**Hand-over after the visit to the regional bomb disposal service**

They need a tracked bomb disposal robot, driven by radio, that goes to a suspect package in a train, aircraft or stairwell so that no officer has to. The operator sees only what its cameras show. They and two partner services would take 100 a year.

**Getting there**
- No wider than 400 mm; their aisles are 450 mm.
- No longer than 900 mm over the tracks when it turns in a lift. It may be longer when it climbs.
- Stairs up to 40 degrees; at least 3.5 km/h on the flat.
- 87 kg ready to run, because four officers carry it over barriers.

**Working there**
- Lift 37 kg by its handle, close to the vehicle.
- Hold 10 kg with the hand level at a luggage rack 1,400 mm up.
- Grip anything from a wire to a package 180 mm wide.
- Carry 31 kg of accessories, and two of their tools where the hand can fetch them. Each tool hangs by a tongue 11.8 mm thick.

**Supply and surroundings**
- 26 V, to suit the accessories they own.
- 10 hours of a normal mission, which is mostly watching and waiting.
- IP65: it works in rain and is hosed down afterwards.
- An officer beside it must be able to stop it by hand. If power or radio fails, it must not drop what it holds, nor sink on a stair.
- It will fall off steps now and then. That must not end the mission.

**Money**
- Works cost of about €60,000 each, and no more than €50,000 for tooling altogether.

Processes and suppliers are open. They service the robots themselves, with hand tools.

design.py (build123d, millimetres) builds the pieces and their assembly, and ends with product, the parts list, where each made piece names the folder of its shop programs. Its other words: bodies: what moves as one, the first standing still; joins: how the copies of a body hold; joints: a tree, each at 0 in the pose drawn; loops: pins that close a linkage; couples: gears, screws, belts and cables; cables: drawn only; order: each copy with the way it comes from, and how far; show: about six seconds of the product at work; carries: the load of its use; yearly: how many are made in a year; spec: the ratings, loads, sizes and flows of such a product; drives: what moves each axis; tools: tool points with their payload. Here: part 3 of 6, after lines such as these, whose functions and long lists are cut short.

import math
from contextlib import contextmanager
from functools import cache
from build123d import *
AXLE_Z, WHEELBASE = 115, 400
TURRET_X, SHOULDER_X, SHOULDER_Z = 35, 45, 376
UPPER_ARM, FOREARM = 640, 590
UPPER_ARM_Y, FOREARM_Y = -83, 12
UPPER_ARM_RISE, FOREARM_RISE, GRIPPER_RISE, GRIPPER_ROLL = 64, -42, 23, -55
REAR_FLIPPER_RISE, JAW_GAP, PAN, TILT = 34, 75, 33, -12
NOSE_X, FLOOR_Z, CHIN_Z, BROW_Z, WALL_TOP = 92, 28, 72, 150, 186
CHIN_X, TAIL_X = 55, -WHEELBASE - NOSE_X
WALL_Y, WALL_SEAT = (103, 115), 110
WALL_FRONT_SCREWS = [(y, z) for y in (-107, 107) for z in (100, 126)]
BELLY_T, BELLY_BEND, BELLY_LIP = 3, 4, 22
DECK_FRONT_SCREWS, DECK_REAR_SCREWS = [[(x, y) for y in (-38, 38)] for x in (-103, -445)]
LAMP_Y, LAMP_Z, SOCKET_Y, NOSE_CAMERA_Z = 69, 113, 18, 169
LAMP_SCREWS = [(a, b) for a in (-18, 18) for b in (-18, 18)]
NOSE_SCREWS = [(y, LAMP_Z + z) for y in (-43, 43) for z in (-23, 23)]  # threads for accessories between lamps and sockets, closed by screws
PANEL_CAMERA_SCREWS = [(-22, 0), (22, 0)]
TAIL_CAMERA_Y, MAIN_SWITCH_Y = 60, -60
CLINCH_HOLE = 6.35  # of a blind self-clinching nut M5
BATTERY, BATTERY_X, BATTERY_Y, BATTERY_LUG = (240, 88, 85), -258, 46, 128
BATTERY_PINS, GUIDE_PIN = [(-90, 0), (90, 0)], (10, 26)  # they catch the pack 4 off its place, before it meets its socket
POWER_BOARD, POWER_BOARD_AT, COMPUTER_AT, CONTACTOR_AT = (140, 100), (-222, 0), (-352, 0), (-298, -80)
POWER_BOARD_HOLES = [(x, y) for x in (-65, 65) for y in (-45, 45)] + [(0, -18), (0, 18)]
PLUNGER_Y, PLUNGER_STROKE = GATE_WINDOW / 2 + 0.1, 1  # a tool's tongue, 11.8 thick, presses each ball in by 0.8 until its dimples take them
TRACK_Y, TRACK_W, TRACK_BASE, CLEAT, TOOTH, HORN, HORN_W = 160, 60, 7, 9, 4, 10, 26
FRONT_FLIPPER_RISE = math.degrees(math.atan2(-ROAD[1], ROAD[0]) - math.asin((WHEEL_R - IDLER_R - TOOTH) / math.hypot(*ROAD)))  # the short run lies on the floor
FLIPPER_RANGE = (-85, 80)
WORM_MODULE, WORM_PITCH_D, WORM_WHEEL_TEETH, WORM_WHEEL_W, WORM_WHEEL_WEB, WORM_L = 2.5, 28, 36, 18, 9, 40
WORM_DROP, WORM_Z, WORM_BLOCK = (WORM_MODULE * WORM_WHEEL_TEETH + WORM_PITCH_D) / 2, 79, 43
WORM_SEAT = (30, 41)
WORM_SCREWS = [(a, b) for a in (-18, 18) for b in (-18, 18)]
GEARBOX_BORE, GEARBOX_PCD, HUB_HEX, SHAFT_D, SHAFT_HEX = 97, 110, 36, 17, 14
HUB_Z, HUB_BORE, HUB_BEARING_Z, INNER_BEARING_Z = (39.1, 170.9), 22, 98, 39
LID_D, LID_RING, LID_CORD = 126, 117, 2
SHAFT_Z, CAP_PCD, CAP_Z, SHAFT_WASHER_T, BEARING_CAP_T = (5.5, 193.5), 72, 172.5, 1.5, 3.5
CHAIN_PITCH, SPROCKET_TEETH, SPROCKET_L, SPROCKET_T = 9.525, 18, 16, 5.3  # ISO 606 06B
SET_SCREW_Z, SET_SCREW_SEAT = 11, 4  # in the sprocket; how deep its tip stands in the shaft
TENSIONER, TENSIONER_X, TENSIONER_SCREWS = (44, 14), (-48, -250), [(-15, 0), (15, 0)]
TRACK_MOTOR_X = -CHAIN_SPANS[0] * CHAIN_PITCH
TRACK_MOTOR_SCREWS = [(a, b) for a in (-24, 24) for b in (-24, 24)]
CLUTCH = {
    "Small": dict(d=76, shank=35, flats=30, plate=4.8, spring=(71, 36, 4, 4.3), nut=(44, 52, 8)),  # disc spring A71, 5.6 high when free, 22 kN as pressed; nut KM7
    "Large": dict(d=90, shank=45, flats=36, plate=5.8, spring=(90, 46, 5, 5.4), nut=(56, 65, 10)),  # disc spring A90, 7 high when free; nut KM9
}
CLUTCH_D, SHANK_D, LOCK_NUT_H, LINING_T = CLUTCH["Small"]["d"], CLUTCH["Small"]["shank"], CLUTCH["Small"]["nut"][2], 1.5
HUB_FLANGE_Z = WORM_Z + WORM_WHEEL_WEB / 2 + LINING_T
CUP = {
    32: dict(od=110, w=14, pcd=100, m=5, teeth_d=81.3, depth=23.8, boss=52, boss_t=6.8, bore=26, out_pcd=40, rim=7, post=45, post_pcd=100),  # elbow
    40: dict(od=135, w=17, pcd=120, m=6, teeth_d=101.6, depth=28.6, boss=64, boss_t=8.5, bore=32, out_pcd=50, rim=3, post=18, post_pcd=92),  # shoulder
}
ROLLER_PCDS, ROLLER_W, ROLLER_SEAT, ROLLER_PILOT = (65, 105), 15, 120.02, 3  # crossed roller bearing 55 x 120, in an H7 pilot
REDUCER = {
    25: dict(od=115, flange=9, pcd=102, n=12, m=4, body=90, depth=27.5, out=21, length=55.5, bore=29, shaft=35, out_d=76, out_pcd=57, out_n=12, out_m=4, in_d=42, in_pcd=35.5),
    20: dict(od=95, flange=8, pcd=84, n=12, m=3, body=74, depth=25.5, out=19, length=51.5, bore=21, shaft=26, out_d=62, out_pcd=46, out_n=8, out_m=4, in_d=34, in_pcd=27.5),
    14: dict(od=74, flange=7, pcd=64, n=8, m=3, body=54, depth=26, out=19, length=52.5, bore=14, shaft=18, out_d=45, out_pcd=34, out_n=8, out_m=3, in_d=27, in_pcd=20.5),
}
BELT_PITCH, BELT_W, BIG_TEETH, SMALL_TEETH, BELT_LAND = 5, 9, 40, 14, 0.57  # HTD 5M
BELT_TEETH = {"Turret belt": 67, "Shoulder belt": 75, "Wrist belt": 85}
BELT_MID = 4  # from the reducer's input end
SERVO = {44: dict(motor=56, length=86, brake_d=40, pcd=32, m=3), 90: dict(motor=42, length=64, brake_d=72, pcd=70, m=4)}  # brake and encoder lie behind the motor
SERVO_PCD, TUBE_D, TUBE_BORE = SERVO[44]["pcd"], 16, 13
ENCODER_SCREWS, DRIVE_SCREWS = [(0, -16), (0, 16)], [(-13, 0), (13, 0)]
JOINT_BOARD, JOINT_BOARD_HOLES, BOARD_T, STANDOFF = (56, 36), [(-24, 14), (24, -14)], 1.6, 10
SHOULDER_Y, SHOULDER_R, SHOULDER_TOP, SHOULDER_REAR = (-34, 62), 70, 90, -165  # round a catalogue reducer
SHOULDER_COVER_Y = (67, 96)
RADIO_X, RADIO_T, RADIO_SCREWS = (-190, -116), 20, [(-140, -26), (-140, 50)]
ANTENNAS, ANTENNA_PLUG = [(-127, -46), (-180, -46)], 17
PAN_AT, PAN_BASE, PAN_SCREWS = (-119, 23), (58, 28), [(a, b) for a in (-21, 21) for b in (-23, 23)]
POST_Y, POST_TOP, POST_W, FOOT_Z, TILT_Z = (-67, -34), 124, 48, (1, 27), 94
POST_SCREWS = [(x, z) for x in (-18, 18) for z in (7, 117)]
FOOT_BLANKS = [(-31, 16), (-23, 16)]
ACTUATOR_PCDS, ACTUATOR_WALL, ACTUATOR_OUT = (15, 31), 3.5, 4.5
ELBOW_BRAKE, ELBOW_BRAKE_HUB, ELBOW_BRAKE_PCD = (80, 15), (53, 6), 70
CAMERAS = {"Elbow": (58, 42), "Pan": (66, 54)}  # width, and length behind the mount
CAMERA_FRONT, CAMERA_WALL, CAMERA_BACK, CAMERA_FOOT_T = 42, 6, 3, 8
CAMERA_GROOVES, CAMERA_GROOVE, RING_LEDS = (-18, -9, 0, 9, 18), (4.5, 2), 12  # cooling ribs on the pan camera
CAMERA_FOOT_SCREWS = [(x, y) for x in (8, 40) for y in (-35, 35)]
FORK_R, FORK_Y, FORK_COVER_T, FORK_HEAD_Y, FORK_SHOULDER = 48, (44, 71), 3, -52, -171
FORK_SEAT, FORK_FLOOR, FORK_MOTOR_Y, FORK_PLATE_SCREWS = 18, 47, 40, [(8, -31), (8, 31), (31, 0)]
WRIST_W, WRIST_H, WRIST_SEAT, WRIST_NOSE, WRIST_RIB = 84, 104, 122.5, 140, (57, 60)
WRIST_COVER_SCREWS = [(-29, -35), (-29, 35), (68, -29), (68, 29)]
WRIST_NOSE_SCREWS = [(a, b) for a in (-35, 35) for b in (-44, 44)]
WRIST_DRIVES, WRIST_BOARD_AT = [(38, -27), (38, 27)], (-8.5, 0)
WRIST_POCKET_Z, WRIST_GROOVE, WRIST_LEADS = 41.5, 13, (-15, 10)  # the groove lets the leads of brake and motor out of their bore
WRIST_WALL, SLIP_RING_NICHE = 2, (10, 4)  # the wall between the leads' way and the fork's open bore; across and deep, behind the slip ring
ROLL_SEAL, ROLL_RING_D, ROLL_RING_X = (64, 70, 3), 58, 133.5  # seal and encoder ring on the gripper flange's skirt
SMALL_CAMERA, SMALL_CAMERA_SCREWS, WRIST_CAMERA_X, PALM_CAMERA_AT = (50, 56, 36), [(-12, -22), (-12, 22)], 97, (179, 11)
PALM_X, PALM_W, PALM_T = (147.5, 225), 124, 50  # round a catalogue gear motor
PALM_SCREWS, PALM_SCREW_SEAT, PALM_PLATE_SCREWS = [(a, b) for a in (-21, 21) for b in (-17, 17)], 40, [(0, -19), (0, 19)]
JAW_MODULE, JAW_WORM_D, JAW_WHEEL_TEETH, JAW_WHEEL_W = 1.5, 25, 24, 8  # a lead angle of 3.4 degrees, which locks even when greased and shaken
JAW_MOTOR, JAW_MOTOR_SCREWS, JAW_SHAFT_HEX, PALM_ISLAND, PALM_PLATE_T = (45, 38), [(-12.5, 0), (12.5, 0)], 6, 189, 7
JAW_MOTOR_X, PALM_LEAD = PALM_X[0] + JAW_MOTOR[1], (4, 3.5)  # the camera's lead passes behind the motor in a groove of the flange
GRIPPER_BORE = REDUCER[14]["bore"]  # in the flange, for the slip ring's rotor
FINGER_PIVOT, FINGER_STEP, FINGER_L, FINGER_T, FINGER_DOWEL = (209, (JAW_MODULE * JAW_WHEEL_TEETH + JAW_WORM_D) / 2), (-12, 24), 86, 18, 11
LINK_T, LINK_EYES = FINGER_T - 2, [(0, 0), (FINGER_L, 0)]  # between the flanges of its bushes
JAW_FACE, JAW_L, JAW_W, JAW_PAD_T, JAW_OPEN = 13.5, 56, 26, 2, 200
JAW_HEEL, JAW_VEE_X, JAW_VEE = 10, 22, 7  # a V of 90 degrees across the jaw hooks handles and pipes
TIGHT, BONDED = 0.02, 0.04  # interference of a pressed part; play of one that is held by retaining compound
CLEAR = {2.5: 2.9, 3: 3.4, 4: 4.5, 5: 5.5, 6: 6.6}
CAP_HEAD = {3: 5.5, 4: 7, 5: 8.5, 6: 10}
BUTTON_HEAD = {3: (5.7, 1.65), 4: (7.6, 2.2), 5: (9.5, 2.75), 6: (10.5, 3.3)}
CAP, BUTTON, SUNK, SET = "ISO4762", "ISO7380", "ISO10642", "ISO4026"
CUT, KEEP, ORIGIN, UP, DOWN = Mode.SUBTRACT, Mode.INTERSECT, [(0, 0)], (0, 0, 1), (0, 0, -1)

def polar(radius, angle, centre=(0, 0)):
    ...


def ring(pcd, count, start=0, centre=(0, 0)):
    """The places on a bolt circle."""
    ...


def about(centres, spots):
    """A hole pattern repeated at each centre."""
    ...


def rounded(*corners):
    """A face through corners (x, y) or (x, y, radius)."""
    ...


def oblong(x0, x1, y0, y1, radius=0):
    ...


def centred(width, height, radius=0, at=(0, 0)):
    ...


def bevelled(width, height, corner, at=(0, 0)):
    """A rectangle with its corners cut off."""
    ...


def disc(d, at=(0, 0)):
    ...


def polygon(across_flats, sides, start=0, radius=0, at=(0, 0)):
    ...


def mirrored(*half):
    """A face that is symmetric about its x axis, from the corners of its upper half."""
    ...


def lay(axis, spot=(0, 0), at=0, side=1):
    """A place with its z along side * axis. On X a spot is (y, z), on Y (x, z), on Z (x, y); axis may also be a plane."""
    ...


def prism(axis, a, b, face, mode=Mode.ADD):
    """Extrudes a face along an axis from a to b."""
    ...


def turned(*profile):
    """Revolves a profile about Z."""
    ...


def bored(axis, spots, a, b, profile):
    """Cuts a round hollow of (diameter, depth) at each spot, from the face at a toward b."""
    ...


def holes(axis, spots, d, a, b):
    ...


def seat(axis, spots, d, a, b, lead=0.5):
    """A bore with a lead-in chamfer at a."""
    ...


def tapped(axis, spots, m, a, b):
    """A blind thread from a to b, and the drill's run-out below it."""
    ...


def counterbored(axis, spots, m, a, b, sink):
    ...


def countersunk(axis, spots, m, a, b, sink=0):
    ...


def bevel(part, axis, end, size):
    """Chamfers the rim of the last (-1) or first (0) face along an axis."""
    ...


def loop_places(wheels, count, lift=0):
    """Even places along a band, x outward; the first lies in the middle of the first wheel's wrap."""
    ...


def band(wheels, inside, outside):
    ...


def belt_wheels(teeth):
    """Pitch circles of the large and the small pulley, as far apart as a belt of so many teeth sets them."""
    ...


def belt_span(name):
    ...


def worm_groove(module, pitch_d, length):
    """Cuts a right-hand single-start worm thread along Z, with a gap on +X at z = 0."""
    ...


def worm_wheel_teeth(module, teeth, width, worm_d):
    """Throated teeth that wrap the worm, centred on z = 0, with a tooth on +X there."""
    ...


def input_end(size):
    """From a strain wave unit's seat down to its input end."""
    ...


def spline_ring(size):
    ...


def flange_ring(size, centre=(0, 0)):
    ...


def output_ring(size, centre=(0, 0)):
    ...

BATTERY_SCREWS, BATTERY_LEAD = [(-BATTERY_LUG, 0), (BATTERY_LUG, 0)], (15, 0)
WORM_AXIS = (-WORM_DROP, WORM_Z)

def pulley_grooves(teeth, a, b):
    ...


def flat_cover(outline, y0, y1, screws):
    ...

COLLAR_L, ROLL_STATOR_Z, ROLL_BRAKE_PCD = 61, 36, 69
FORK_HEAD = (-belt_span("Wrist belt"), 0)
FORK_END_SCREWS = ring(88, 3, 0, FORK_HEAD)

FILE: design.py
def make_fork_end_cover():
    return flat_cover(disc(2 * FORK_R, FORK_HEAD), FORK_HEAD_Y + FORK_COVER_T, FORK_HEAD_Y, FORK_END_SCREWS)


PITCH_FACE = FORK_SEAT - REDUCER[20]["out"]
WRIST_WEB, WRIST_BRAKE_X = PITCH_FACE - 6, WRIST_RIB[1] + 3


def wrist_outline(front):
    return mirrored((front, WRIST_H / 2), (-WRIST_H / 2, WRIST_H / 2, WRIST_H / 2))


def make_wrist_housing():
    half, unit, floor = WRIST_W / 2, REDUCER[14], PITCH_FACE + 0.6
    with BuildPart() as housing:
        prism("Y", -half, half, wrist_outline(WRIST_SEAT))
        seat("Y", ORIGIN, 2 * FORK_R + 2, half, floor)
        holes("Y", ORIGIN, REDUCER[20]["out_d"] + 0.05, floor, PITCH_FACE)
        prism("Y", -half, WRIST_WEB, mirrored((WRIST_RIB[0], 48, 4.5), (-5, 48, 9), (-42, 14, 9)), CUT)
        prism("Y", -half, floor - WRIST_WALL, oblong(WRIST_RIB[0] - 11, WRIST_RIB[0], -9, 9, 5.4), CUT)  # way to the slip ring
        holes("Y", ORIGIN, TUBE_D + 0.05, WRIST_WEB, PITCH_FACE)
        holes("Y", output_ring(20), CLEAR[4], WRIST_WEB, PITCH_FACE)
        tapped("Y", WRIST_COVER_SCREWS, 3, -half, -half + 6)
        seat("X", ORIGIN, unit["body"], WRIST_SEAT, WRIST_SEAT - unit["depth"] - 1)
        holes("X", ORIGIN, 50 + BONDED, WRIST_SEAT - unit["depth"] - 1, WRIST_BRAKE_X)
        holes("X", ORIGIN, 40, WRIST_BRAKE_X, WRIST_RIB[1])
        holes("X", ORIGIN, 12.5, WRIST_RIB[1], WRIST_RIB[0])
        holes("X", ORIGIN, SLIP_RING_NICHE[0], WRIST_RIB[0], WRIST_RIB[0] - SLIP_RING_NICHE[1])
        for side in (-1, 1):
            prism("X", WRIST_SEAT, WRIST_RIB[0] + 4, centred(58, 13, 6.4, (0, side * WRIST_POCKET_Z)), CUT)
            for y in (-1, 1):
                prism("X", WRIST_SEAT, WRIST_RIB[0] + 16 * (y < 0) + 4, rounded((y * 39, side * 38, 6.5), (y * 39, side * 12, 6.5), (y * 13, side * 38, 6.5)), CUT)
        prism("X", WRIST_SEAT, WRIST_RIB[0] + 4, oblong(-WRIST_GROOVE / 2, WRIST_GROOVE / 2, 10, WRIST_POCKET_Z), CUT)
        holes("X", [(WRIST_LEADS[0], WRIST_POCKET_Z)], WRIST_LEADS[1], WRIST_RIB[0] + 4, WRIST_RIB[0])
        tapped("X", flange_ring(14), 3, WRIST_SEAT, WRIST_SEAT - 8)
        tapped("X", WRIST_NOSE_SCREWS, 3, WRIST_SEAT, WRIST_SEAT - 8)
        holes("Z", about([(WRIST_CAMERA_X, 0)], SMALL_CAMERA_SCREWS), 3, WRIST_H / 2, WRIST_H / 2 - 5)
        holes("Z", [(WRIST_CAMERA_X - 16, -6)], 7, WRIST_H / 2, WRIST_POCKET_Z)  # camera lead
    return housing.part


def make_wrist_cover():
    screws = WRIST_COVER_SCREWS + about(WRIST_DRIVES, DRIVE_SCREWS) + about([WRIST_BOARD_AT], JOINT_BOARD_HOLES)
    return flat_cover(wrist_outline(76), -WRIST_W / 2, -WRIST_W / 2 - 3, screws)


def make_wrist_nose():
    with BuildPart() as nose:
        prism("X", WRIST_SEAT, WRIST_NOSE, centred(WRIST_W, WRIST_H, 1))
        bevel(nose, Axis.X, -1, 0.8)
        prism("X", WRIST_SEAT, WRIST_NOSE - 3, rounded(*[(a * y, b * z, 6.5) for a, b, y, z in ((1, 1, 38, 30), (1, 1, 22, 48), (-1, 1, 22, 48), (-1, 1, 38, 30), (-1, -1, 38, 30), (-1, -1, 22, 48), (1, -1, 22, 48), (1, -1, 38, 30))]), CUT)
        holes("X", ORIGIN, ROLL_SEAL[1] - TIGHT, WRIST_NOSE, WRIST_NOSE - ROLL_SEAL[2])
        counterbored("X", WRIST_NOSE_SCREWS, 3, WRIST_NOSE, WRIST_SEAT, 3.5)
    return nose.part

def make_gripper_flange():
    face, skirt, d, (wide, deep) = WRIST_SEAT + REDUCER[14]["out"], REDUCER[14]["body"] + 0.6, ROLL_SEAL[0], PALM_LEAD
    with BuildPart() as flange:  # z along the gripper
        turned((GRIPPER_BORE, face), (skirt, face), (skirt, ROLL_RING_X), (ROLL_RING_D, ROLL_RING_X, 0.3), (ROLL_RING_D, ROLL_RING_X + 3), (d, ROLL_RING_X + 3, 0.3), (d, PALM_X[0], 0.5), (GRIPPER_BORE, PALM_X[0]))
        countersunk("Z", output_ring(14), 3, PALM_X[0], face)
        tapped("Z", [(-z, y) for y, z in PALM_SCREWS], 4, PALM_X[0], face - 1.6)
        prism("Z", PALM_X[0], PALM_X[0] - deep, oblong(0, PALM_T / 2 + 2, -wide / 2, wide / 2, 1.9), CUT)
    return flange.part


FINGER_PINS = [FINGER_PIVOT, (FINGER_PIVOT[0] + FINGER_STEP[0], FINGER_PIVOT[1] + FINGER_STEP[1])]


def make_palm():
    (x0, x1), half, slot = PALM_X, PALM_T / 2, FINGER_T / 2 + 0.2
    with BuildPart() as palm:
        prism("Z", -half, half, mirrored((x1, 34, 3), (x1 - 18, PALM_W / 2, 3), (x1 - 50, PALM_W / 2, 3), (x0, 34, 3)))
        prism("Y", -PALM_W, PALM_W, oblong(PALM_ISLAND, x1, -slot, slot), CUT)
        for side in (-1, 1):
            prism("Y", side * PALM_W, side * (JAW_MOTOR[0] / 2 + 2.5), oblong(x0 + 5, x1, -slot, slot, 6.4), CUT)
        seat("X", ORIGIN, JAW_MOTOR[0] + 0.05, x0, JAW_MOTOR_X)
        holes("X", ORIGIN, JAW_WORM_D + 2 * JAW_MODULE + 0.6, x1, PALM_ISLAND)
        holes("X", ORIGIN, 7.5, PALM_ISLAND, JAW_MOTOR_X)
        countersunk("X", JAW_MOTOR_SCREWS, 3, PALM_ISLAND, JAW_MOTOR_X)
        counterbored("X", PALM_SCREWS, 4, x1, x0, x1 - x0 - PALM_SCREW_SEAT)
        tapped("X", PALM_PLATE_SCREWS, 3, x1, x1 - 7)
        holes("Z", [(x, side * y) for x, y in FINGER_PINS for side in (-1, 1)], 6 - TIGHT, half, -half)
        tapped("Z", about([PALM_CAMERA_AT], SMALL_CAMERA_SCREWS), 3, half, half - 7)
        prism("Z", half, half - 6, oblong(x0 - 4, PALM_CAMERA_AT[0] - 12, -2, 7, 2.9), CUT)  # camera lead
    return palm.part


def make_palm_plate():
    with BuildPart() as plate:  # takes the worm's thrust when the jaws grip, 3.1 kN
        prism("X", 0, PALM_PLATE_T, centred(20, PALM_T, 2))
        holes("X", ORIGIN, 10 - TIGHT, PALM_PLATE_T, 0)
        countersunk("X", PALM_PLATE_SCREWS, 3, PALM_PLATE_T, 0)
    return plate.part


JAW_WORM_L, THRUST_WASHER_T, BUSH_FLANGE = 20, 1.5, 2


def jaw_worm_blank(stock=0):
    rear, end, tip = PALM_ISLAND + THRUST_WASHER_T + 0.1 - FINGER_PIVOT[0], PALM_X[1] - BUSH_FLANGE - 0.1 - FINGER_PIVOT[0], JAW_WORM_D + 2 * JAW_MODULE + stock
    return [(JAW_SHAFT_HEX, rear), (12, rear, 0.3), (12, -JAW_WORM_L / 2), (tip, -JAW_WORM_L / 2, 0.5), (tip, JAW_WORM_L / 2, 0.5), (12, JAW_WORM_L / 2), (12, end, 0.3), (JAW_SHAFT_HEX, end)]


def make_jaw_worm():
    with BuildPart() as worm:  # floats on the motor's hexagon, between its two thrust faces
        turned(*jaw_worm_blank())
        worm_groove(JAW_MODULE, JAW_WORM_D, JAW_WORM_L)
        prism("Z", -20, 20, polygon(JAW_SHAFT_HEX, 6), CUT)
    return worm.part


WHEEL_DOWELS = (0, 180 + 180 / JAW_WHEEL_TEETH)  # the two fingers meet the worm half a pitch apart


def make_finger_wheel():
    with BuildPart() as wheel:
        worm_wheel_teeth(JAW_MODULE, JAW_WHEEL_TEETH, JAW_WHEEL_W, JAW_WORM_D)
        holes("Z", ORIGIN, 6.05, JAW_WHEEL_W / 2, -JAW_WHEEL_W / 2)
        holes("Z", [polar(FINGER_DOWEL, a) for a in WHEEL_DOWELS], 4.02, JAW_WHEEL_W / 2, -JAW_WHEEL_W / 2)
    return wheel.part


def make_finger_link():
    half, slot = LINK_T / 2, JAW_WHEEL_W / 2 + 0.2
    with BuildPart() as link:
        prism("Z", -half, half, oblong(-8, FINGER_L + 8, -8, 8, 8))
        prism("Y", -8, 8, oblong(-20, FINGER_L - 26, -slot, slot, 3.5), CUT)
        holes("Z", LINK_EYES, 8 - 2 * TIGHT, half, -half)
        holes("Z", [(FINGER_DOWEL, 0)], 4 - TIGHT, half, -half)
    return link.part


def jaw_notch():
    """For wires and rods."""
    return rounded((JAW_L + 1, -10), (JAW_L + 1, 10), (JAW_L - 14, 0, 2.2))


def make_jaw():
    half, slot, face = JAW_W / 2, FINGER_T / 2 + 0.2, JAW_PAD_T - JAW_FACE
    with BuildPart() as jaw:
        prism("Z", -half, half, rounded((-8, face, 6), (JAW_VEE_X - JAW_VEE, face), (JAW_VEE_X, face + JAW_VEE, 2.2), (JAW_VEE_X + JAW_VEE, face), (JAW_L, face), (JAW_L, -2), (JAW_L - 18, 4, 4), (JAW_L - 22, 16, 2),
                                        (18, 20, 4), (0, 32, 6), (-20, 32, 7), (-20, 18, 6)))
        prism("Y", face, 40, oblong(-30, JAW_HEEL, -slot, slot, 4.5), CUT)
        prism("Y", face, 10, jaw_notch(), CUT)
        holes("Z", [(0, 0), FINGER_STEP], 6 - TIGHT, half, -half)
    return jaw.part


def make_jaw_pad():
    with BuildPart() as pad:  # reaches the tips, so that they pinch a wire or a sheet
        prism("Z", 0, JAW_PAD_T, oblong(JAW_VEE_X + JAW_VEE, JAW_L, -JAW_W / 2, JAW_W / 2, 1))
        prism("Z", 0, JAW_PAD_T, jaw_notch(), CUT)
    return pad.part


def make_heel_pad():
    with BuildPart() as pad:
        prism("Z", 0, JAW_PAD_T, oblong(JAW_HEEL, JAW_VEE_X - JAW_VEE, -JAW_W / 2, JAW_W / 2, 1))
    return pad.part


# ======================================================================== cameras

def bezel_screws(width):
    return ring(math.sqrt(2) * (width - 11), 4, 45)


def camera_case(width, back):
    room = width - 2 * CAMERA_WALL
    with BuildPart() as case:
        prism("X", -back, CAMERA_FRONT, bevelled(width, width, 5))
        prism("X", CAMERA_FRONT, CAMERA_BACK - back, centred(room, room, 10.5), CUT)
        prism("X", CAMERA_FRONT, CAMERA_BACK - back, oblong(0, width / 2 - CAMERA_BACK, 12 - width / 2, width / 2 - 12, 10.5), CUT)
        tapped("X", bezel_screws(width), 3, CAMERA_FRONT, CAMERA_FRONT - 7)
        holes("Y", ring(ACTUATOR_PCDS[0], 3, 30), 3, -width / 2, -room / 2)
        holes("Y", ORIGIN, 7, -width / 2, -room / 2)
    return case.part


def camera_bezel(width, _):
    with BuildPart() as bezel:
        prism("Z", 0, 4, bevelled(width, width, 5))
        turned((0, 4), (width - 3, 4), (width - 3, 12, 1), (0, 12))
        seat("Z", ORIGIN, width - 21.9, 0, 12)
        holes("Z", ORIGIN, width - 7.5, 12, 9)
        holes("Z", [(8.5 - width / 2, 0)], 2, 9, 0)  # lamp lead, potted with the ring's adhesive
        holes("Z", bezel_screws(width), CLEAR[3], 4, 0)
    return bezel.part


def make_elbow_camera_case():
    return camera_case(*CAMERAS["Elbow"])


def make_pan_camera_case():
    (width, back), (wide, deep) = CAMERAS["Pan"], CAMERA_GROOVE
    with BuildPart() as case:
        add(camera_case(width, back))
        for y in CAMERA_GROOVES:
            prism("Z", width / 2, width / 2 - deep, oblong(-back - wide, CAMERA_FRONT - 8, y - wide / 2, y + wide / 2, 2.2), CUT)
    return case.part


def make_elbow_camera_bezel():
    return camera_bezel(*CAMERAS["Elbow"])


def make_pan_camera_bezel():
    return camera_bezel(*CAMERAS["Pan"])


def make_camera_foot():
    with BuildPart() as foot:
        prism("Z", 0, CAMERA_FOOT_T, mirrored((68, 12, 2), (46, 41, 2), (-2, 41, 2), (-20, 22, 2)))
        bevel(foot, Axis.Z, -1, 1.5)
        counterbored("Z", CAMERA_FOOT_SCREWS, 3, CAMERA_FOOT_T, 0, 3.5)
        counterbored("Z", ring(ACTUATOR_PCDS[0], 3, -30), 3, 0, CAMERA_FOOT_T, 3.5)
        holes("Z", ORIGIN, 7, CAMERA_FOOT_T, 0)
    return foot.part


def make_small_camera_case():
    long, wide, high = SMALL_CAMERA
    with BuildPart() as case:
        prism("X", -long / 2, long / 2, rounded((-wide / 2, 0), (wide / 2, 0), (wide / 2, high, 3), (-wide / 2, high, 3)))
        prism("Y", -wide / 2, wide / 2, rounded((-long / 2, high - 16), (-long / 2, high), (-4, high)), CUT)
        seat("X", [(-6, high / 2)], 26.1, long / 2, -6)
        prism("X", long / 2, long / 2 - 9, oblong(4, 17, high / 2 - 1.7, high / 2 + 1.7, 1.65), CUT)  # lamp lead
        holes("X", [(-6, 9)], 7, -6, -20)
        holes("Z", [(-16, -6)], 7, 0, 9)  # camera lead
        counterbored("Z", SMALL_CAMERA_SCREWS, 3, high, 0, high - 16)
        prism("Z", 0, high - 9, oblong(-6, long / 2 - 12, 10, wide / 2 - 3, 6.5), CUT)
    return case.part


def make_pan_base():
    side, high = PAN_BASE
    with BuildPart() as base:
        prism("Z", -high, 0, centred(side, side, 3))
        bevel(base, Axis.Z, -1, 1)
        seat("Z", ORIGIN, 38.1, -high, -ACTUATOR_WALL)
        holes("Z", ORIGIN, 23, 0, -ACTUATOR_WALL)
        countersunk("Z", ring(ACTUATOR_PCDS[1], 3), 3, 0, -ACTUATOR_WALL)
        counterbored("Z", PAN_SCREWS, 3, 0, -high, 7)
    return base.part


def post_outline():
    return rounded((-POST_W / 2, FOOT_Z[0]), (POST_W / 2, FOOT_Z[0]), (POST_W / 2, POST_TOP, 7), (-POST_W / 2, POST_TOP, 7))


def make_pan_bracket():
    (y0, y1), (z0, z1) = POST_Y, FOOT_Z
    with BuildPart() as bracket:
        prism("Y", y0, y1, post_outline())
        prism("Z", z0, z1, rounded((-POST_W / 2, y1), (POST_W / 2, y1), (POST_W / 2, 24, 8), (-POST_W / 2, 24, 8)))
        prism("Y", y0, y1 - ACTUATOR_WALL, rounded((-20, 12, 12), (20, 12, 12), (20, TILT_Z + 20, 20), (-20, TILT_Z + 20, 20)), CUT)
        holes("Y", [(0, TILT_Z)], 23, y1, y1 - ACTUATOR_WALL)
        countersunk("Y", ring(ACTUATOR_PCDS[1], 3, 0, (0, TILT_Z)), 3, y1, y1 - ACTUATOR_WALL)
        tapped("Y", POST_SCREWS, 3, y0, y0 + 6)
        tapped("X", FOOT_BLANKS, 3, POST_W / 2, POST_W / 2 - 6)
        holes("Z", ORIGIN, 7, z0, z0 + 18)  # shut way for the camera's lead
        holes("Y", [(0, z0 + 14.5)], 5.2, y1 - ACTUATOR_WALL, 0)
        counterbored("Z", ring(ACTUATOR_PCDS[0], 3, 90), 3, z1, z0, 5)
    return bracket.part


def make_post_cover():
    return flat_cover(post_outline(), POST_Y[0], POST_Y[0] - 3, POST_SCREWS)


# ======================================================================== circuit boards

def bare_board(size, spots):
    with BuildPart() as board:
        prism("Z", 0, BOARD_T, centred(*size))
        holes("Z", spots, 3.2, BOARD_T, 0)
    return board.part


def make_power_board():
    return bare_board(POWER_BOARD, POWER_BOARD_HOLES)


def make_joint_board():
    return bare_board(JOINT_BOARD, [(x, -z) for x, z in JOINT_BOARD_HOLES])


# ======================================================================== bought parts, to their catalogue sizes

@cache
def make_screw(kind, m, length):
    with BuildPart() as screw:
        if kind == CAP:
            top, head = m, [(CAP_HEAD[m], 0), (CAP_HEAD[m], m, 0.3)]
        elif kind == BUTTON:
            d, top = BUTTON_HEAD[m]
            head = [(d, 0), (d, 0.15 * top), (0.85 * d, 0.55 * top), (0.55 * d, top)]
        else:
            top, head = 0, [(2.24 * m if kind == SUNK else m - 0.2, 0)]
        turned((0, -length), (m, -length, 0.1 * m), (m, {SUNK: -0.62 * m, SET: -0.1}.get(kind, 0)), *head, (0, top))
        prism("Z", top, top - 0.45 * m, polygon((0.8 if kind == CAP else 0.5) * m, 6), CUT)
    return screw.part


def plain_ring(bore, outer, width, z=0):
    with BuildPart() as part:
        turned((bore, z), (outer, z), (outer, z + width), (bore, z + width))
    return part.part


def make_bearing(bore, outer, width, inner):
    split = bore + 0.32 * (outer - bore)
    return plain_ring(bore, split, width) if inner else plain_ring(split + 0.1, outer, width)


def make_hexagon(bore, across_flats, height, stud=0):
    with BuildPart() as nut:
        prism("Z", 0, height, polygon(across_flats, 6))
        if stud:
            prism("Z", 0, -stud, disc(bore))
        holes("Z", ORIGIN, bore, height, height - 10 if stud else 0)
    return nut.part


def make_pin(d, length, z=0):
    with BuildPart() as pin:
        turned((0, z), (d, z, 0.1 * d), (d, z + length, 0.1 * d), (0, z + length))
    return pin.part


def make_lock_nut(size):
    (face, d, height), thread_d = CLUTCH[size]["nut"], CLUTCH[size]["shank"]
    with BuildPart() as nut:
        turned((thread_d, 0), (face, 0), (d, 2), (d, height), (thread_d, height))
        with PolarLocations(d / 2, 4):
            Box(4, 5, 3 * height, mode=CUT)
    return nut.part


def make_disc_spring(size):
    d, bore, t, height = CLUTCH[size]["spring"]
    with BuildPart() as spring:
        turned((d, 0), (d, t), (bore, height), (bore, height - t))
    return spring.part


def make_lining(size):
    return plain_ring(CLUTCH[size]["shank"] + 0.5, CLUTCH[size]["d"], LINING_T)


def make_o_ring(bore, cord):
    with BuildPart() as seal:
        Torus((bore + cord) / 2, cord / 2)
    return seal.part


def make_reducer_housing(size):
    u = REDUCER[size]
    with BuildPart() as case:
        turned((u["shaft"] + 0.9, -u["depth"]), (u["body"], -u["depth"], 0.8), (u["body"], 0), (u["od"], 0), (u["od"], u["flange"]), (u["body"], u["flange"]), (u["body"], u["out"] - 1, 0.8),
               (u["out_d"] + 0.9, u["out"] - 1), (u["out_d"] + 0.9, 2), (u["shaft"] + 0.9, 2))
        holes("Z", flange_ring(size), u["m"] + 0.5, u["flange"], 0)
    return case.part


def make_reducer_output(size):
    u = REDUCER[size]
    with BuildPart() as output:
        turned((u["shaft"] + 0.9, 2.3), (u["out_d"], 2.3), (u["out_d"], u["out"], 0.5), (u["shaft"] + 0.9, u["out"]))
        holes("Z", output_ring(size), u["out_m"], u["out"], u["out"] - 1.5 * u["out_m"] - 1)
    return output.part


def make_reducer_input(size):
    u, low = REDUCER[size], -input_end(size)
    with BuildPart() as shaft:
        turned((u["bore"], low), (u["in_d"], low), (u["in_d"], -u["depth"] - 0.4), (u["shaft"], -u["depth"] - 0.4), (u["shaft"], u["out"] - 1), (u["bore"], u["out"] - 1))
        holes("Z", ring(u["in_pcd"], 6), 3, low, low + 5)
    return shaft.part


def make_circular_spline(size):
    c = CUP[size]
    with BuildPart() as spline:
        turned((c["teeth_d"] + 0.1, 0), (c["od"], 0, 1), (c["od"], c["w"], 1), (c["teeth_d"] + 0.1, c["w"]))
        holes("Z", spline_ring(size), CLEAR[c["m"]], c["w"], 0)
    return spline.part


def make_flexspline(size):
    c = CUP[size]
    d, low, boss = c["teeth_d"] - 0.6, -c["depth"], c["boss"]
    with BuildPart() as cup:
        turned((c["bore"], low), (boss, low), (boss, low + 0.5), (d - 9, low + 0.5), (d - 1, low + 4.5), (d - 1, -1), (d, 0), (d, c["w"]), (d - 3, c["w"]), (d - 3, low + 5), (d - 10, low + 1.5),
               (boss, low + 1.5), (boss, low + c["boss_t"]), (c["bore"], low + c["boss_t"]))
        holes("Z", ring(c["out_pcd"], 8), CLEAR[c["m"]], low + c["boss_t"], low)
    return cup.part


def make_wave_generator(size):
    d, top = CUP[size]["teeth_d"] - 3.8, CUP[size]["w"] - 0.3
    with BuildPart() as plug:
        turned((23, 0), (d, 0), (d, top), (d - 7, top), (d - 7, top / 2), (d - 16, top / 2), (d - 16, top), (34, top), (34, top + 0.8), (23, top + 0.8))
    return plug.part


def make_roller_ring(inner):
    with BuildPart() as race:  # crossed roller bearing 55 x 120 x 15
        if inner:
            turned((55, 0, 0.5), (84, 0), (84, ROLLER_W), (55, ROLLER_W, 0.5))
            holes("Z", ring(ROLLER_PCDS[0], 8, 22.5), 5, ROLLER_W, 0)
        else:
            turned((84.2, 0), (120, 0, 0.5), (120, ROLLER_W, 0.5), (84.2, ROLLER_W))
            counterbored("Z", ring(ROLLER_PCDS[1], 8), 5, ROLLER_W, 0, 5.4)
    return race.part


def make_servo_case(d):
    servo = SERVO[d]
    with BuildPart() as case:
        turned((0, -servo["length"]), (servo["brake_d"], -servo["length"], 1), (servo["brake_d"], -servo["motor"]), (d, -servo["motor"]), (d, 0, 0.5), (22, 0), (22, 2), (8.4, 2), (8.4, -10.2), (0, -10.2))
        holes("Z", ring(servo["pcd"], 4, 45), servo["m"], 0, -7)
    return case.part


def make_servo_shaft():
    with BuildPart() as shaft:
        turned((0, -10), (8, -10), (8, 22, 0.5), (0, 22))
        prism("Z", 4, 22, oblong(3, 5, -5, 5), CUT)
    return shaft.part


def make_motor_pulley():
    with BuildPart() as wheel:
        prism("Z", -5.5, 5.5, disc(SMALL_TEETH * BELT_PITCH / math.pi - 2 * BELT_LAND))
        pulley_grooves(SMALL_TEETH, -5.5, 5.5)
        for side in (-1, 1):
            prism("Z", side * 5.5, side * 6.5, disc(25))
        prism("Z", -6.5, 6.5, disc(8 + BONDED) & oblong(-5, 3 + BONDED / 2, -5, 5), CUT)
    return wheel.part


def make_belt(name):
    wheels = belt_wheels(BELT_TEETH[name])
    tooth = mirrored((-BELT_LAND - 1.9, 0.6), (-BELT_LAND - 1.1, 1.3), (0, 1.5))
    with BuildPart() as belt:
        prism("Z", -BELT_W / 2, BELT_W / 2, band(wheels, -BELT_LAND, 1.15) + [at * tooth for at in loop_places(wheels, BELT_TEETH[name])])
    return belt.part


SPROCKET_R = CHAIN_PITCH / 2 / math.sin(math.pi / SPROCKET_TEETH)


def make_sprocket():
    with BuildPart() as sprocket:
        prism("Z", 0, SPROCKET_T, disc(2 * SPROCKET_R + 4))
        with BuildSketch():
            with PolarLocations(SPROCKET_R, SPROCKET_TEETH, 90):
                add(rounded((-5.6, 0, 3.25), (3, -6), (3, 6)))
        extrude(amount=SPROCKET_T, mode=CUT)
        prism("Z", 0, SPROCKET_L, disc(30))
        prism("Z", 0, SPROCKET_L, polygon(SHAFT_HEX, 6), CUT)
        holes("Y", [(0, SET_SCREW_Z)], 5, 15, SHAFT_HEX / 2)
    return sprocket.part


def make_chain(span):
    length, half = span * CHAIN_PITCH, SPROCKET_TEETH // 2
    rollers = [(k * CHAIN_PITCH, y) for k in range(1, span) for y in (-SPROCKET_R, SPROCKET_R)]
    rollers += [polar(SPROCKET_R, start + 180 * k / half, (x, 0)) for x, start in ((0, 90), (length, -90)) for k in range(half + 1)]
    with BuildPart() as chain:
        for side in (-1, 1):
            prism("Z", side * 2.86, side * 5.4, band([((0, 0), SPROCKET_R), ((length, 0), SPROCKET_R)], -4.1, 4.1))
        with Locations(*rollers):
            Cylinder(6.35 / 2, 5.72)
    return chain.part


def make_chain_tensioner():
    (long, wide), high = TENSIONER, AXLE_Z - SPROCKET_R - 4.1 - FLOOR_Z - BELLY_T
    with BuildPart() as tensioner:  # its sprung shoe lies under the chain's lower run
        prism("Y", -wide / 2, wide / 2, rounded((-long / 2, 0), (long / 2, 0), (long / 2, high, 14), (-long / 2, high, 14)))
        holes("Z", TENSIONER_SCREWS, 3, 0, 7)
    return tensioner.part


def make_ball_plunger():
    with BuildPart() as plunger:
        turned((0, -PLUNGER_STROKE), (2.4, -0.6 * PLUNGER_STROKE), (3.4, 0), (6, 0, 0.5), (6, 15, 0.5), (0, 15))
        prism("Z", 15, 12.5, polygon(3, 6), CUT)
    return plunger.part


def make_guide_pin():
    d, high = GUIDE_PIN
    with BuildPart() as pin:
        turned((0, -9), (5, -9, 0.5), (5, 0), (d, 0), (d, high - 12), (3, high), (0, high))
    return pin.part


def make_track_motor_case():
    with BuildPart() as case:  # z outward, the motor toward +x
        prism("Z", 38, WALL_SEAT, centred(62, 64, 4))
        prism("X", 31, 90, disc(62, (0, 75)))
        prism("X", 90, 232, disc(66, (0, 75)))
        holes("Z", ORIGIN, 17.4, 38, 50.2)
        holes("Z", TRACK_MOTOR_SCREWS, 6, WALL_SEAT, WALL_SEAT - 13)
    return case.part


def make_track_motor_shaft():
    with BuildPart() as shaft:
        prism("Z", SHAFT_Z[0], 37.5, polygon(SHAFT_HEX - 0.05, 6))
        prism("Z", 37.5, 50, disc(17))
    return shaft.part


def make_flipper_motor_case():
    with BuildPart() as case:  # z away from the gearbox
        turned((29, -2), (34.95, -2), (34.95, 0), (42, 0), (42, 62), (40, 62), (40, 118, 1), (0, 118), (0, 12.2), (12.4, 12.2), (12.4, 1.5), (29, 1.5))
        prism("Z", 0, 5, centred(46, 46, 4) - disc(40))
        holes("Z", WORM_SCREWS, CLEAR[4], 5, 0)
    return case.part


def make_flipper_motor_shaft():
    with BuildPart() as shaft:
        prism("Z", 1.3, 12, disc(12))
        prism("Z", -6.5, 1.3, disc(12) & centred(20, 4.95))
    return shaft.part


def make_encoder_reader():
    with BuildPart() as reader:
        turned((24, 0), (40, 0), (40, 8, 1), (24, 8))
        holes("Z", ENCODER_SCREWS, 3, 0, 6.5)
    return reader.part


def make_stator(d, gap_d, length, windings=4):
    with BuildPart() as stator:
        turned((gap_d + 3, 0), (d, 0), (d, length), (gap_d + 3, length), (gap_d + 3, length - windings), (gap_d, length - windings), (gap_d, windings), (gap_d + 3, windings))
    return stator.part


def make_forearm_brake():
    with BuildPart() as brake:
        turned((40.4, 0), (76, 0), (76, 3), (60, 3), (60, 11), (40.4, 11))
        holes("Z", ring(ROLL_BRAKE_PCD, 3, 90), CLEAR[3], 3, 0)
        holes("Z", [(0, -33)], 5, 3, 0)
    return brake.part


def make_elbow_brake():
    d, length = ELBOW_BRAKE
    with BuildPart() as brake:
        turned((ELBOW_BRAKE_HUB[0] + 0.4, 0), (d, 0), (d, length), (ELBOW_BRAKE_HUB[0] + 0.4, length))
        holes("Z", ring(ELBOW_BRAKE_PCD, 3, 60), 3, length, length - 7)
    return brake.part


def make_actuator_case():
    with BuildPart() as case:
        turned((22.4, -20), (38, -20, 0.5), (38, 0, 0.5), (22.4, 0))
        holes("Z", ring(ACTUATOR_PCDS[1], 3), 3, 0, -7)
    return case.part


def make_actuator_output():
    with BuildPart() as output:
        turned((7, -20), (22, -20), (22, ACTUATOR_OUT), (7, ACTUATOR_OUT))
        holes("Z", ring(ACTUATOR_PCDS[0], 3, 90), 3, ACTUATOR_OUT, -2)
        holes("Z", ring(ACTUATOR_PCDS[0], 3, 30), CLEAR[3], ACTUATOR_OUT, -20)
    return output.part


def make_jaw_motor_case():
    d, length = JAW_MOTOR
    with BuildPart() as case:
        turned((0, -length), (d, -length, 2), (d, 0, 0.5), (7.4, 0), (7.4, -8.2), (0, -8.2))
        holes("Z", JAW_MOTOR_SCREWS, 3, 0, -6)
    return case.part


def make_jaw_motor_shaft():
    with BuildPart() as shaft:  # z = 0 in the middle of the worm
        prism("Z", JAW_MOTOR_X - FINGER_PIVOT[0] - 8, 13, polygon(JAW_SHAFT_HEX - 0.05, 6))
        turned((0, 13), (5.95, 13), (5.95, 20.5, 0.4), (0, 20.5))
    return shaft.part


def make_worm_bush():
    with BuildPart() as bush:
        turned((6, -4, 0.3), (10, -4, 0.3), (10, 0), (14, 0), (14, BUSH_FLANGE, 0.3), (6, BUSH_FLANGE, 0.3))
    return bush.part


def make_link_bush():
    with BuildPart() as bush:
        turned((6.05, -3), (8, -3, 0.3), (8, 0), (12, 0), (12, 1), (6.05, 1))
    return bush.part


def make_clinch_nut():
    with BuildPart() as nut:
        turned((5, -1.4), (CLINCH_HOLE + 0.04, -1.4), (CLINCH_HOLE + 0.04, 0), (9.5, 0), (9.5, 11, 0.5), (0, 11), (0, 8), (5, 8))
    return nut.part


def make_module(length, width, height, spots):
    """A sealed electronic unit with tapped holes in its cooling face."""
    with BuildPart() as module:
        prism("Z", 0, height, centred(length, width, 1.5))
        prism("Z", height, height - 4, centred(length - 12, 6, 0, (0, width / 2 - 5)), CUT)  # its socket
        holes("Z", spots, 3, 0, 7)
    return module.part


def make_battery():
    long, wide, high = BATTERY
    with BuildPart() as pack:
        prism("Z", 0, high, centred(long, wide, 6))
        bevel(pack, Axis.Z, -1, 3)
        prism("Z", 0, 6, centred(2 * BATTERY_LUG + 12, 24, 3))
        holes("Z", BATTERY_SCREWS, CLEAR[5], 6, 0)
        bored("Z", [BATTERY_LEAD], 0, high, [(28, 0), (28, 3.5), (18, 3.5), (18, 12)])  # its plug
        seat("Z", BATTERY_PINS, GUIDE_PIN[0] + 0.4, 0, GUIDE_PIN[1] + 1, 1)
        prism("Y", -10, 10, rounded((-60, high), (60, high), (60, high + 25, 12), (-60, high + 25, 12)) - rounded((-55, high), (55, high), (55, high + 21, 8), (-55, high + 21, 8)))  # its handle
    return pack.part


def make_battery_socket():
    with BuildPart() as socket:
        turned((0, -12), (20, -12), (20, 0), (27, 0), (27, 3), (18, 3), (18, 12, 1), (0, 12))
    return socket.part


def make_radio():
    y = SHOULDER_COVER_Y[0]
    with BuildPart() as radio:
        prism("Y", y, y + RADIO_T, oblong(*RADIO_X, -56, 62, 4))
        bevel(radio, Axis.Y, -1, 1.5)
        holes("Y", RADIO_SCREWS, CLEAR[4], y + RADIO_T, y)
        holes("Y", ANTENNAS, 6, y + RADIO_T, y + 12)
    return radio.part


def make_antenna():
    with BuildPart() as antenna:  # right-angle plug, spring foot and whip
        coils = [p for k in range(9) for p in ((8, 14 + 8 * k), (11, 16 + 8 * k), (11, 19 + 8 * k), (8, 21 + 8 * k))]
        turned((0, -5), (10, -5), (10, 8), (8, 8), *coils, (8, 88), (12, 88), (12, 118), (9, 118), (9, 122), (12, 122), (12, 212, 1.5), (0, 212))
        prism("Y", 0, -ANTENNA_PLUG, disc(8))
        prism("Y", -ANTENNA_PLUG, -ANTENNA_PLUG - 6, disc(6))
    return antenna.part


def make_lamp():
    with BuildPart() as lamp:
        prism("Z", 0, 3, centred(44, 44, 4))
        turned((0, -18), (30, -18), (30, 5, 1), (22, 5), (14, 3.5), (0, 3.5))
        holes("Z", LAMP_SCREWS, CLEAR[3], 3, 0)
    return lamp.part


def make_panel_camera():
    with BuildPart() as camera:
        prism("Z", 0, 3, centred(52, 28, 3))
        turned((0, -10), (16, -10), (16, 0), (24, 0), (24, 7, 1), (17, 7), (15, 4), (0, 5))
        holes("Z", PANEL_CAMERA_SCREWS, CLEAR[3], 3, 0)
        with Locations(*[(x, y, 3) for x in (-16, 16) for y in (-8, 8)]):
            Cylinder(2.5, 2)  # its lamps
    return camera.part


def make_socket():
    with BuildPart() as socket:  # with its screw cap
        turned((0, -16), (20, -16), (20, 0), (32, 0), (32, 6, 1.5), (0, 6))
        prism("Z", 6, 5, centred(20, 2), CUT)
    return socket.part


def make_breather():
    with BuildPart() as plug:
        turned((0, -6), (8, -6, 0.8), (8, 0), (16, 0), (16, 7, 1), (0, 7))
        prism("Z", 0, 4, polygon(17, 6))
    return plug.part


def make_stop_button():
    with BuildPart() as button:
        turned((0, -32), (16, -32), (16, 0), (20, 0), (20, 5), (14, 5), (14, 13), (30, 13), (30, 27, 4), (0, 27))
    return button.part


def make_main_switch():
    with BuildPart() as switch:
        turned((0, -25), (16, -25), (16, 0), (19, 0), (19, 2, 0.8), (13, 2), (13, 1.5), (0, 1.5))
    return switch.part


def make_block_camera(width, back):
    side, lens = width - 2 * CAMERA_WALL - 0.2, width - 22
    with BuildPart() as camera:
        prism("Z", CAMERA_BACK - back - CAMERA_FRONT, 0, centred(side, side, 10.5))
        turned((0, 0), (lens, 0), (lens, 11), (lens - 6, 11), (lens - 9, 7), (0, 9))
    return camera.part


def make_bullet_camera():
    with BuildPart() as camera:
        turned((0, -31), (26, -31), (26, 0), (30, 0), (30, 7, 1), (22, 7), (18, 3), (0, 4))
    return camera.part


def make_led_ring(bore, outer):
    with BuildPart() as lamp:
        add(plain_ring(bore, outer, 2))
        with Locations(*[(*p, 2) for p in ring((bore + outer) / 2, RING_LEDS, 15)]):
            Cylinder(2, 2)
    return lamp.part


def make_led_panel():
    with BuildPart() as panel:
        prism("Z", 0, 2, centred(13, 28, 2))
        with Locations(*[(x, y, 2) for x in (-3, 3) for y in (-9, 0, 9)]):
            Cylinder(2, 2)
    return panel.part


def make_slip_ring_rotor():
    face = WRIST_SEAT + REDUCER[14]["out"] - WRIST_RIB[0]
    with BuildPart() as rotor:
        turned((3.2, 70), (5, 70), (5, face), (GRIPPER_BORE - 0.05, face), (GRIPPER_BORE - 0.05, face + 2), (3.2, face + 2))
    return rotor.part


# ======================================================================== where each copy goes, and in what order

PLACES, BODIES, JOINS, ORDER, JOINTS, COUPLES, DRIVES, LOOPS = {}, {"hull": []}, [], [[]], [], [], [], []
SCREWS = {}


def point(frame, *p):
    return [round(v, 3) for v in (frame * Pos(*p)).position]


def way_of(frame, way):
    return [round(v, 6) for v in (frame * Pos(*way)).position - frame.position]


def place(name, at, body):
    PLACES.setdefault(name, []).append(at)
    BODIES.setdefault(body, []).append(copy := f"{name}-{len(PLACES[name])}")
    return copy


def step(copies, at, way, travel):
    """way: where it comes from in the frame at, a list of moves outward, or a word for a band."""
    if isinstance(way, str):
        ORDER[-1].append({"put": copies, "in_place": way})
    elif isinstance(way, list):
        ORDER[-1].append({"put": copies, "path": [way_of(at, move) for move in way]})
    else:
        ORDER[-1].append({"put": copies, "from": way_of(at, way), "travel": travel})


def put(name, at, body, way=UP, travel=300, **joins):
    """Places one copy; press=other, glue=other and so on join it."""
    step([copy := place(name, at, body)], at, way, travel)
    JOINS.extend([copy, other, kind] for kind, other in joins.items())
    return copy


def put_unit(at, *parts, way=UP, travel=300):
    """The parts (name, body) or (name, body, place) of one bought unit."""
    step(copies := [place(part[0], part[2] if part[2:] else at, part[1]) for part in parts], at, way, travel)
    return copies


def put_each(name, frame, axis, spots, at, side, body, travel=300):
    """Like copies that come in along one axis."""
    places = [frame * lay(axis, spot, at, side) for spot in spots]
    step(copies := [place(name, p, body) for p in places], places[0], UP, travel)
    return copies


def screws(kind, m, length, frame, axis, spots, at, side, body, travel=300):
    """Their heads bear at the coordinate at, and look toward side."""
    name = {CAP: "Cap screw", BUTTON: "Button screw", SUNK: "Countersunk screw", SET: "Set screw"}[kind] + f" M{m}x{length}"
    SCREWS[name] = (kind, m, length)
    return put_each(name, frame, axis, spots, at, side, body, travel)


@contextmanager
def group(name, at, way=UP, travel=300):
    """What is put within is built on the bench, and goes in as one."""
    ORDER.append([])
    yield
    steps = ORDER.pop()
    ORDER[-1].append({"group": name, "steps": steps})
    step(["@" + name], at, way, travel)


def hinge(name, parent, frame, span=None, axis=UP, **more):
    JOINTS.append({"name": name, "type": "hinge", "on": parent, "moves": name, "at": point(frame, 0, 0, 0), "axis": way_of(frame, axis), **({"range": [round(v, 1) for v in span]} if span else {}), **more})


def drive(joint, motor, rated, peak, speed, brake=True):
    DRIVES.append({"joint": joint, "by": motor, "rated": rated, "peak": peak, "speed": speed, "brake": brake})

def bearing(name, at, inner_body, outer_body, way=UP, shaft=None, housing=None, travel=300):
    inner, outer = put_unit(at, (name + " inner ring", inner_body), (name + " outer ring", outer_body), way=way, travel=travel)
    JOINS.extend([[ring_, other, "press"] for ring_, other in ((inner, shaft), (outer, housing)) if other])
    return inner, outer


def clutch(size, lining, face, width, body, carried, springs=1):
    """Lining, the carried piece, lining, plate, springs and nut on a hub whose flange lies at face."""
    spec = CLUTCH[size]  # the carried piece is listed in the hub's body, though it slips in a fall or a crash
    put(lining, face, body)
    copy = carried()
    z, nested = LINING_T + width, [(size + " clutch spring", spec["spring"][2])] * (springs - 1)
    for name, height in ((lining, LINING_T), (size + " clutch plate", spec["plate"]), *nested, (size + " clutch spring", spec["spring"][3]), (size + " lock nut", 0)):
        put(name, face * Pos(0, 0, z), body)
        z += height
    return copy


def strain_wave(size, joint, seat_at, input_at, parent, link, output_at=None):
    """A hollow unit between two links; its input turns on a hinge of its own. seat_at: z toward the output."""
    copies = put_unit(seat_at, (f"Reducer {size} housing", parent), (f"Reducer {size} output", link, output_at or seat_at), (f"Reducer {size} input", joint + " input", input_at * Rot(180, 0, 0) * Pos(0, 0, input_end(size))))
    hinge(joint + " input", parent, input_at)
    COUPLES.append({"follows": joint + " input", "drive": joint, "ratio": 100 if size == 14 else 160, "between": [copies[2], copies[1]], "unit": True})
    return copies


def servo(joint, parent, belt_at, belt, face, size):
    """The motor of a belt stage; its face lies at z = face of the belt's frame."""
    at = belt_at * Pos(belt_span(belt), 0, 0)
    turn = Rot(180 * (face > 0), 0, 0)
    hinge(joint + " motor", parent, at)
    return put_unit(at * Pos(0, 0, face) * turn, (f"Servo motor {size} case", parent), (f"Servo motor {size} shaft", joint + " motor", at * Rot(0, 0, 180 / SMALL_TEETH) * Pos(0, 0, face) * turn), way=DOWN)


def motor_pulley(joint, belt_at, belt, shaft, way):
    return put("Motor pulley", belt_at * Pos(belt_span(belt), 0, BELT_MID) * Rot(0, 0, 180 / SMALL_TEETH), joint + " motor", way, glue=shaft)


def big_pulley(joint, belt_at, size, name="Reducer pulley"):
    copy = put(name, belt_at, joint + " input")
    screws(CAP, 3, 8, belt_at, "Z", ring(REDUCER[size]["in_pcd"], 6), 4, 1, joint + " input")
    return copy


def belt_on(joint, parent, belt_at, belt, big, small):
    copy = put(belt, belt_at * Pos(0, 0, BELT_MID), parent, "wound")  # it is endless, and is looped over the motor's pulley first
    COUPLES.append({"follows": joint + " motor", "drive": joint + " input", "between": [small, big], "belt": copy})


def servo_drives(frame, axis, spots, at, side, wall, body, kind=SUNK, way=UP):
    """Drives with their cooling face on a wall, screwed from its far side."""
    for spot in spots:
        put("Servo drive", frame * lay(axis, spot, at, side), body, way)
    screws(kind, 3, 8, frame, axis, about(spots, DRIVE_SCREWS), at - side * wall, -side, body)


def board_on(name, frame, axis, centre, spots, at, side, wall, body, kind=SUNK):
    """A board on standoffs, with its parts away from the wall."""
    spots = about([centre], spots)
    put_each("Board standoff", frame, axis, spots, at, side, body)
    screws(kind, 3, 8, frame, axis, spots, at - side * wall, -side, body)
    put(name, frame * lay(axis, centre, at + side * STANDOFF, side), body)
    screws(BUTTON, 3, 5, frame, axis, spots, at + side * (STANDOFF + BOARD_T), side, body)


def encoder(at, parent, link, wall):
    """An absolute encoder on a plate; the link's cable tube is pushed into its ring, which carries that end and pulls off again."""
    copies = put_unit(at, ("Joint encoder reader", parent), ("Joint encoder ring", link))
    screws(BUTTON, 3, 8, at, "Z", ENCODER_SCREWS, -wall, -1, parent)
    return copies[1]


def pitched(frame, rise):
    return frame * Rot(0, -rise, 0)


HULL = Rot(0, 0, -90)
SHOULDER = HULL * Pos(SHOULDER_X, 0, SHOULDER_Z)
ARM = pitched(SHOULDER, UPPER_ARM_RISE)
ARM_HEAD = ARM * Pos(UPPER_ARM, 0, 0)
ELBOW = pitched(ARM_HEAD, FOREARM_RISE - UPPER_ARM_RISE)
FORE = ELBOW * Pos(0, FOREARM_Y, 0)
FORK = FORE * Pos(FOREARM, 0, 0)
WRIST = pitched(FORK, GRIPPER_RISE - FOREARM_RISE)
HAND = WRIST * Rot(GRIPPER_ROLL, 0, 0)
PAN_FOOT = SHOULDER * Pos(*PAN_AT, SHOULDER_TOP + PAN_BASE[1])
PAN_HEAD = PAN_FOOT * Rot(0, 0, PAN)
TILT_HEAD = pitched(PAN_HEAD * Pos(0, 0, TILT_Z), TILT)
RAISE = (0, -1, 0)  # about this axis a link's tip rises
CORNERS = [(f"{end} {hand}", x, ahead, side) for end, x, ahead in (("front", 0, 1), ("rear", -WHEELBASE, -1)) for hand, side in (("left", 1), ("right", -1))]


def outward(x, side):
    """At an axle: z out of the hull, y up."""
    return HULL * Plane((x, 0, AXLE_Z), (-side, 0, 0), (0, side, 0)).location


def flipper_frame(x, ahead, side):
    rise = FRONT_FLIPPER_RISE if ahead > 0 else REAR_FLIPPER_RISE
    return HULL * Plane((x, side * TRACK_Y, AXLE_Z), (ahead, 0, 0), (0, -ahead, 0)).location * Rot(0, 0, rise), rise


def fit_tub():
    belly = put("Belly", HULL, "hull")
    put("Left wall", HULL, "hull", (0, 1, 0), weld=belly)
    put("Right wall", HULL, "hull", (0, -1, 0), weld=belly)
    JOINS.extend([nut, belly, "press"] for nut in put_each("Clinch nut", HULL, "Z", DECK_REAR_SCREWS, WALL_TOP - BELLY_T, -1, "hull", 12))
    lamps = [(-LAMP_Y, LAMP_Z), (LAMP_Y, LAMP_Z)]
    put_each("Lamp", HULL, "X", lamps, NOSE_X, 1, "hull")
    screws(BUTTON, 3, 8, HULL, "X", about(lamps, LAMP_SCREWS), NOSE_X + 3, 1, "hull")
    screws(BUTTON, 3, 5, HULL, "X", WALL_FRONT_SCREWS + NOSE_SCREWS, NOSE_X, 1, "hull")
    sockets = [(-SOCKET_Y, LAMP_Z), (SOCKET_Y, LAMP_Z)]
    put_each("Accessory socket", HULL, "X", sockets, NOSE_X, 1, "hull")
    put_each("Socket nut", HULL, "X", sockets, NOSE_X - BELLY_T, -1, "hull")
    put_each("Panel camera", HULL, "X", [(TAIL_CAMERA_Y, LAMP_Z)], TAIL_X, -1, "hull")
    screws(BUTTON, 3, 8, HULL, "X", about([(TAIL_CAMERA_Y, LAMP_Z)], PANEL_CAMERA_SCREWS), TAIL_X - 3, -1, "hull")
    put_each("Accessory socket", HULL, "X", [(0, LAMP_Z)], TAIL_X, -1, "hull")
    put_each("Socket nut", HULL, "X", [(0, LAMP_Z)], TAIL_X + BELLY_T, 1, "hull")
    put_each("Main switch", HULL, "X", [(MAIN_SWITCH_Y, LAMP_Z)], TAIL_X, -1, "hull")
    put_each("Switch nut", HULL, "X", [(MAIN_SWITCH_Y, LAMP_Z)], TAIL_X + BELLY_T, 1, "hull")


def fit_gearbox(corner, x, ahead, side):
    box, (frame, rise), flipper, worm_body = outward(x, side), flipper_frame(x, ahead, side), corner + " flipper", corner + " worm"
    inward = ahead * side  # along the box's x, toward the hull's middle
    hub_at = box * Rot(0, 0, -inward * rise)
    worm_at = box * Plane((0, *WORM_AXIS), (0, 1, 0), (inward, 0, 0)).location
    with group(corner + " gearbox", box, [(0, 0, -70), (inward * 130, 0, 0), (0, 300, 0)]):
        housing = put("Gearbox housing", box, "hull")
        inner, _ = bearing("Bearing 6906", box * Pos(0, 0, INNER_BEARING_Z), flipper, "hull", housing=housing)
        reader, magnet = put_unit(box * Pos(0, 0, INNER_BEARING_Z + 9), ("Flipper encoder reader", "hull"), ("Flipper encoder ring", flipper))
        with group(corner + " clutch", box):
            hub = put("Flipper hub", hub_at, flipper)
            put("Needle bearing", box * Pos(0, 0, HUB_Z[0] + 1), flipper, DOWN, press=hub)
            put("Needle bearing", box * Pos(0, 0, HUB_Z[1] - 17), flipper, press=hub)
            put("Track shaft seal", box * Pos(0, 0, HUB_Z[1] - 4), flipper, press=hub)
            wheel = clutch("Small", "Flipper clutch lining", hub_at * Pos(0, 0, HUB_FLANGE_Z) * Rot(180, 0, 0), WORM_WHEEL_WEB, flipper,
                           lambda: put("Worm wheel", box * Pos(0, 0, WORM_Z) * Rot(0, 0, -90), flipper, DOWN), springs=2)
        JOINS.extend([[inner, hub, "press"], [reader, housing, "glue"], [magnet, hub, "glue"]])
        worm = put("Worm", worm_at, worm_body, travel=100)
        ORDER[-1][-1].update(lead=math.pi * WORM_MODULE, at=point(worm_at, 0, 0, 0))
        for end in (Rot(0, 0, 0), Rot(180, 0, 0)):
            bearing("Bearing 7202", worm_at * end * Pos(0, 0, WORM_SEAT[0]), worm_body, "hull", shaft=worm)
        put("Worm cap", worm_at * lay("Z", at=-WORM_BLOCK, side=-1), "hull")
        screws(SUNK, 4, 10, worm_at, "Z", WORM_SCREWS, -WORM_BLOCK - 4, -1, "hull")
        motor = put_unit(worm_at * Pos(0, 0, WORM_BLOCK), ("Flipper motor case", "hull"), ("Flipper motor shaft", worm_body))
        screws(CAP, 4, 10, worm_at, "Z", WORM_SCREWS, WORM_BLOCK + 5, 1, "hull")
    with group(corner + " lid", box):
        lid = put("Gearbox lid", box, "hull")
        inner, _ = bearing("Bearing 6908", box * Pos(0, 0, HUB_BEARING_Z), flipper, "hull", DOWN, housing=lid)
        put("Hub seal", box * Pos(0, 0, WALL_Y[1] + 1), "hull", press=lid)
        put("Lid O-ring", box * Pos(0, 0, WALL_Y[1] + LID_CORD / 4), "hull", DOWN)
    screws(CAP, 5, 16, box, "Z", ring(GEARBOX_PCD, 6), WALL_Y[1] + 5, 1, "hull")
    hinge(flipper, "hull", frame, [limit - rise for limit in FLIPPER_RANGE])
    hinge(worm_body, "hull", worm_at)
    COUPLES.append({"follows": worm_body, "drive": flipper, "ratio": WORM_WHEEL_TEETH, "between": [worm, wheel]})
    drive(flipper, motor, 130, 240, 15)


SET_SCREW_TOP = (SHAFT_HEX - 0.05) / 2 + 8


def fit_track_motor(hand, side):
    at, body = outward(TRACK_MOTOR_X, side), hand + " track motor"
    with group(body, at, [(0, 0, -8), (0, 300, 0)]):
        motor = put_unit(at * Rot(0, 0, 90 - 90 * side), ("Track motor case", "hull"), ("Track motor shaft", body, at))
        sprockets = []
        for z in (SHAFT_Z[0] + SPROCKET_L, SHAFT_Z[0]):
            sprockets.append(put("Sprocket", at * Pos(0, 0, z), body, DOWN))
            screws(SET, 5, 8, at, "Y", [(0, z + SET_SCREW_Z)], SET_SCREW_TOP, 1, body)
    screws(SUNK, 6, 16, at, "Z", TRACK_MOTOR_SCREWS, WALL_Y[1], 1, "hull")
    hinge(body, "hull", at, axis=(0, 0, side))
    drive(body, motor, 41, 90, 630)
    return sprockets
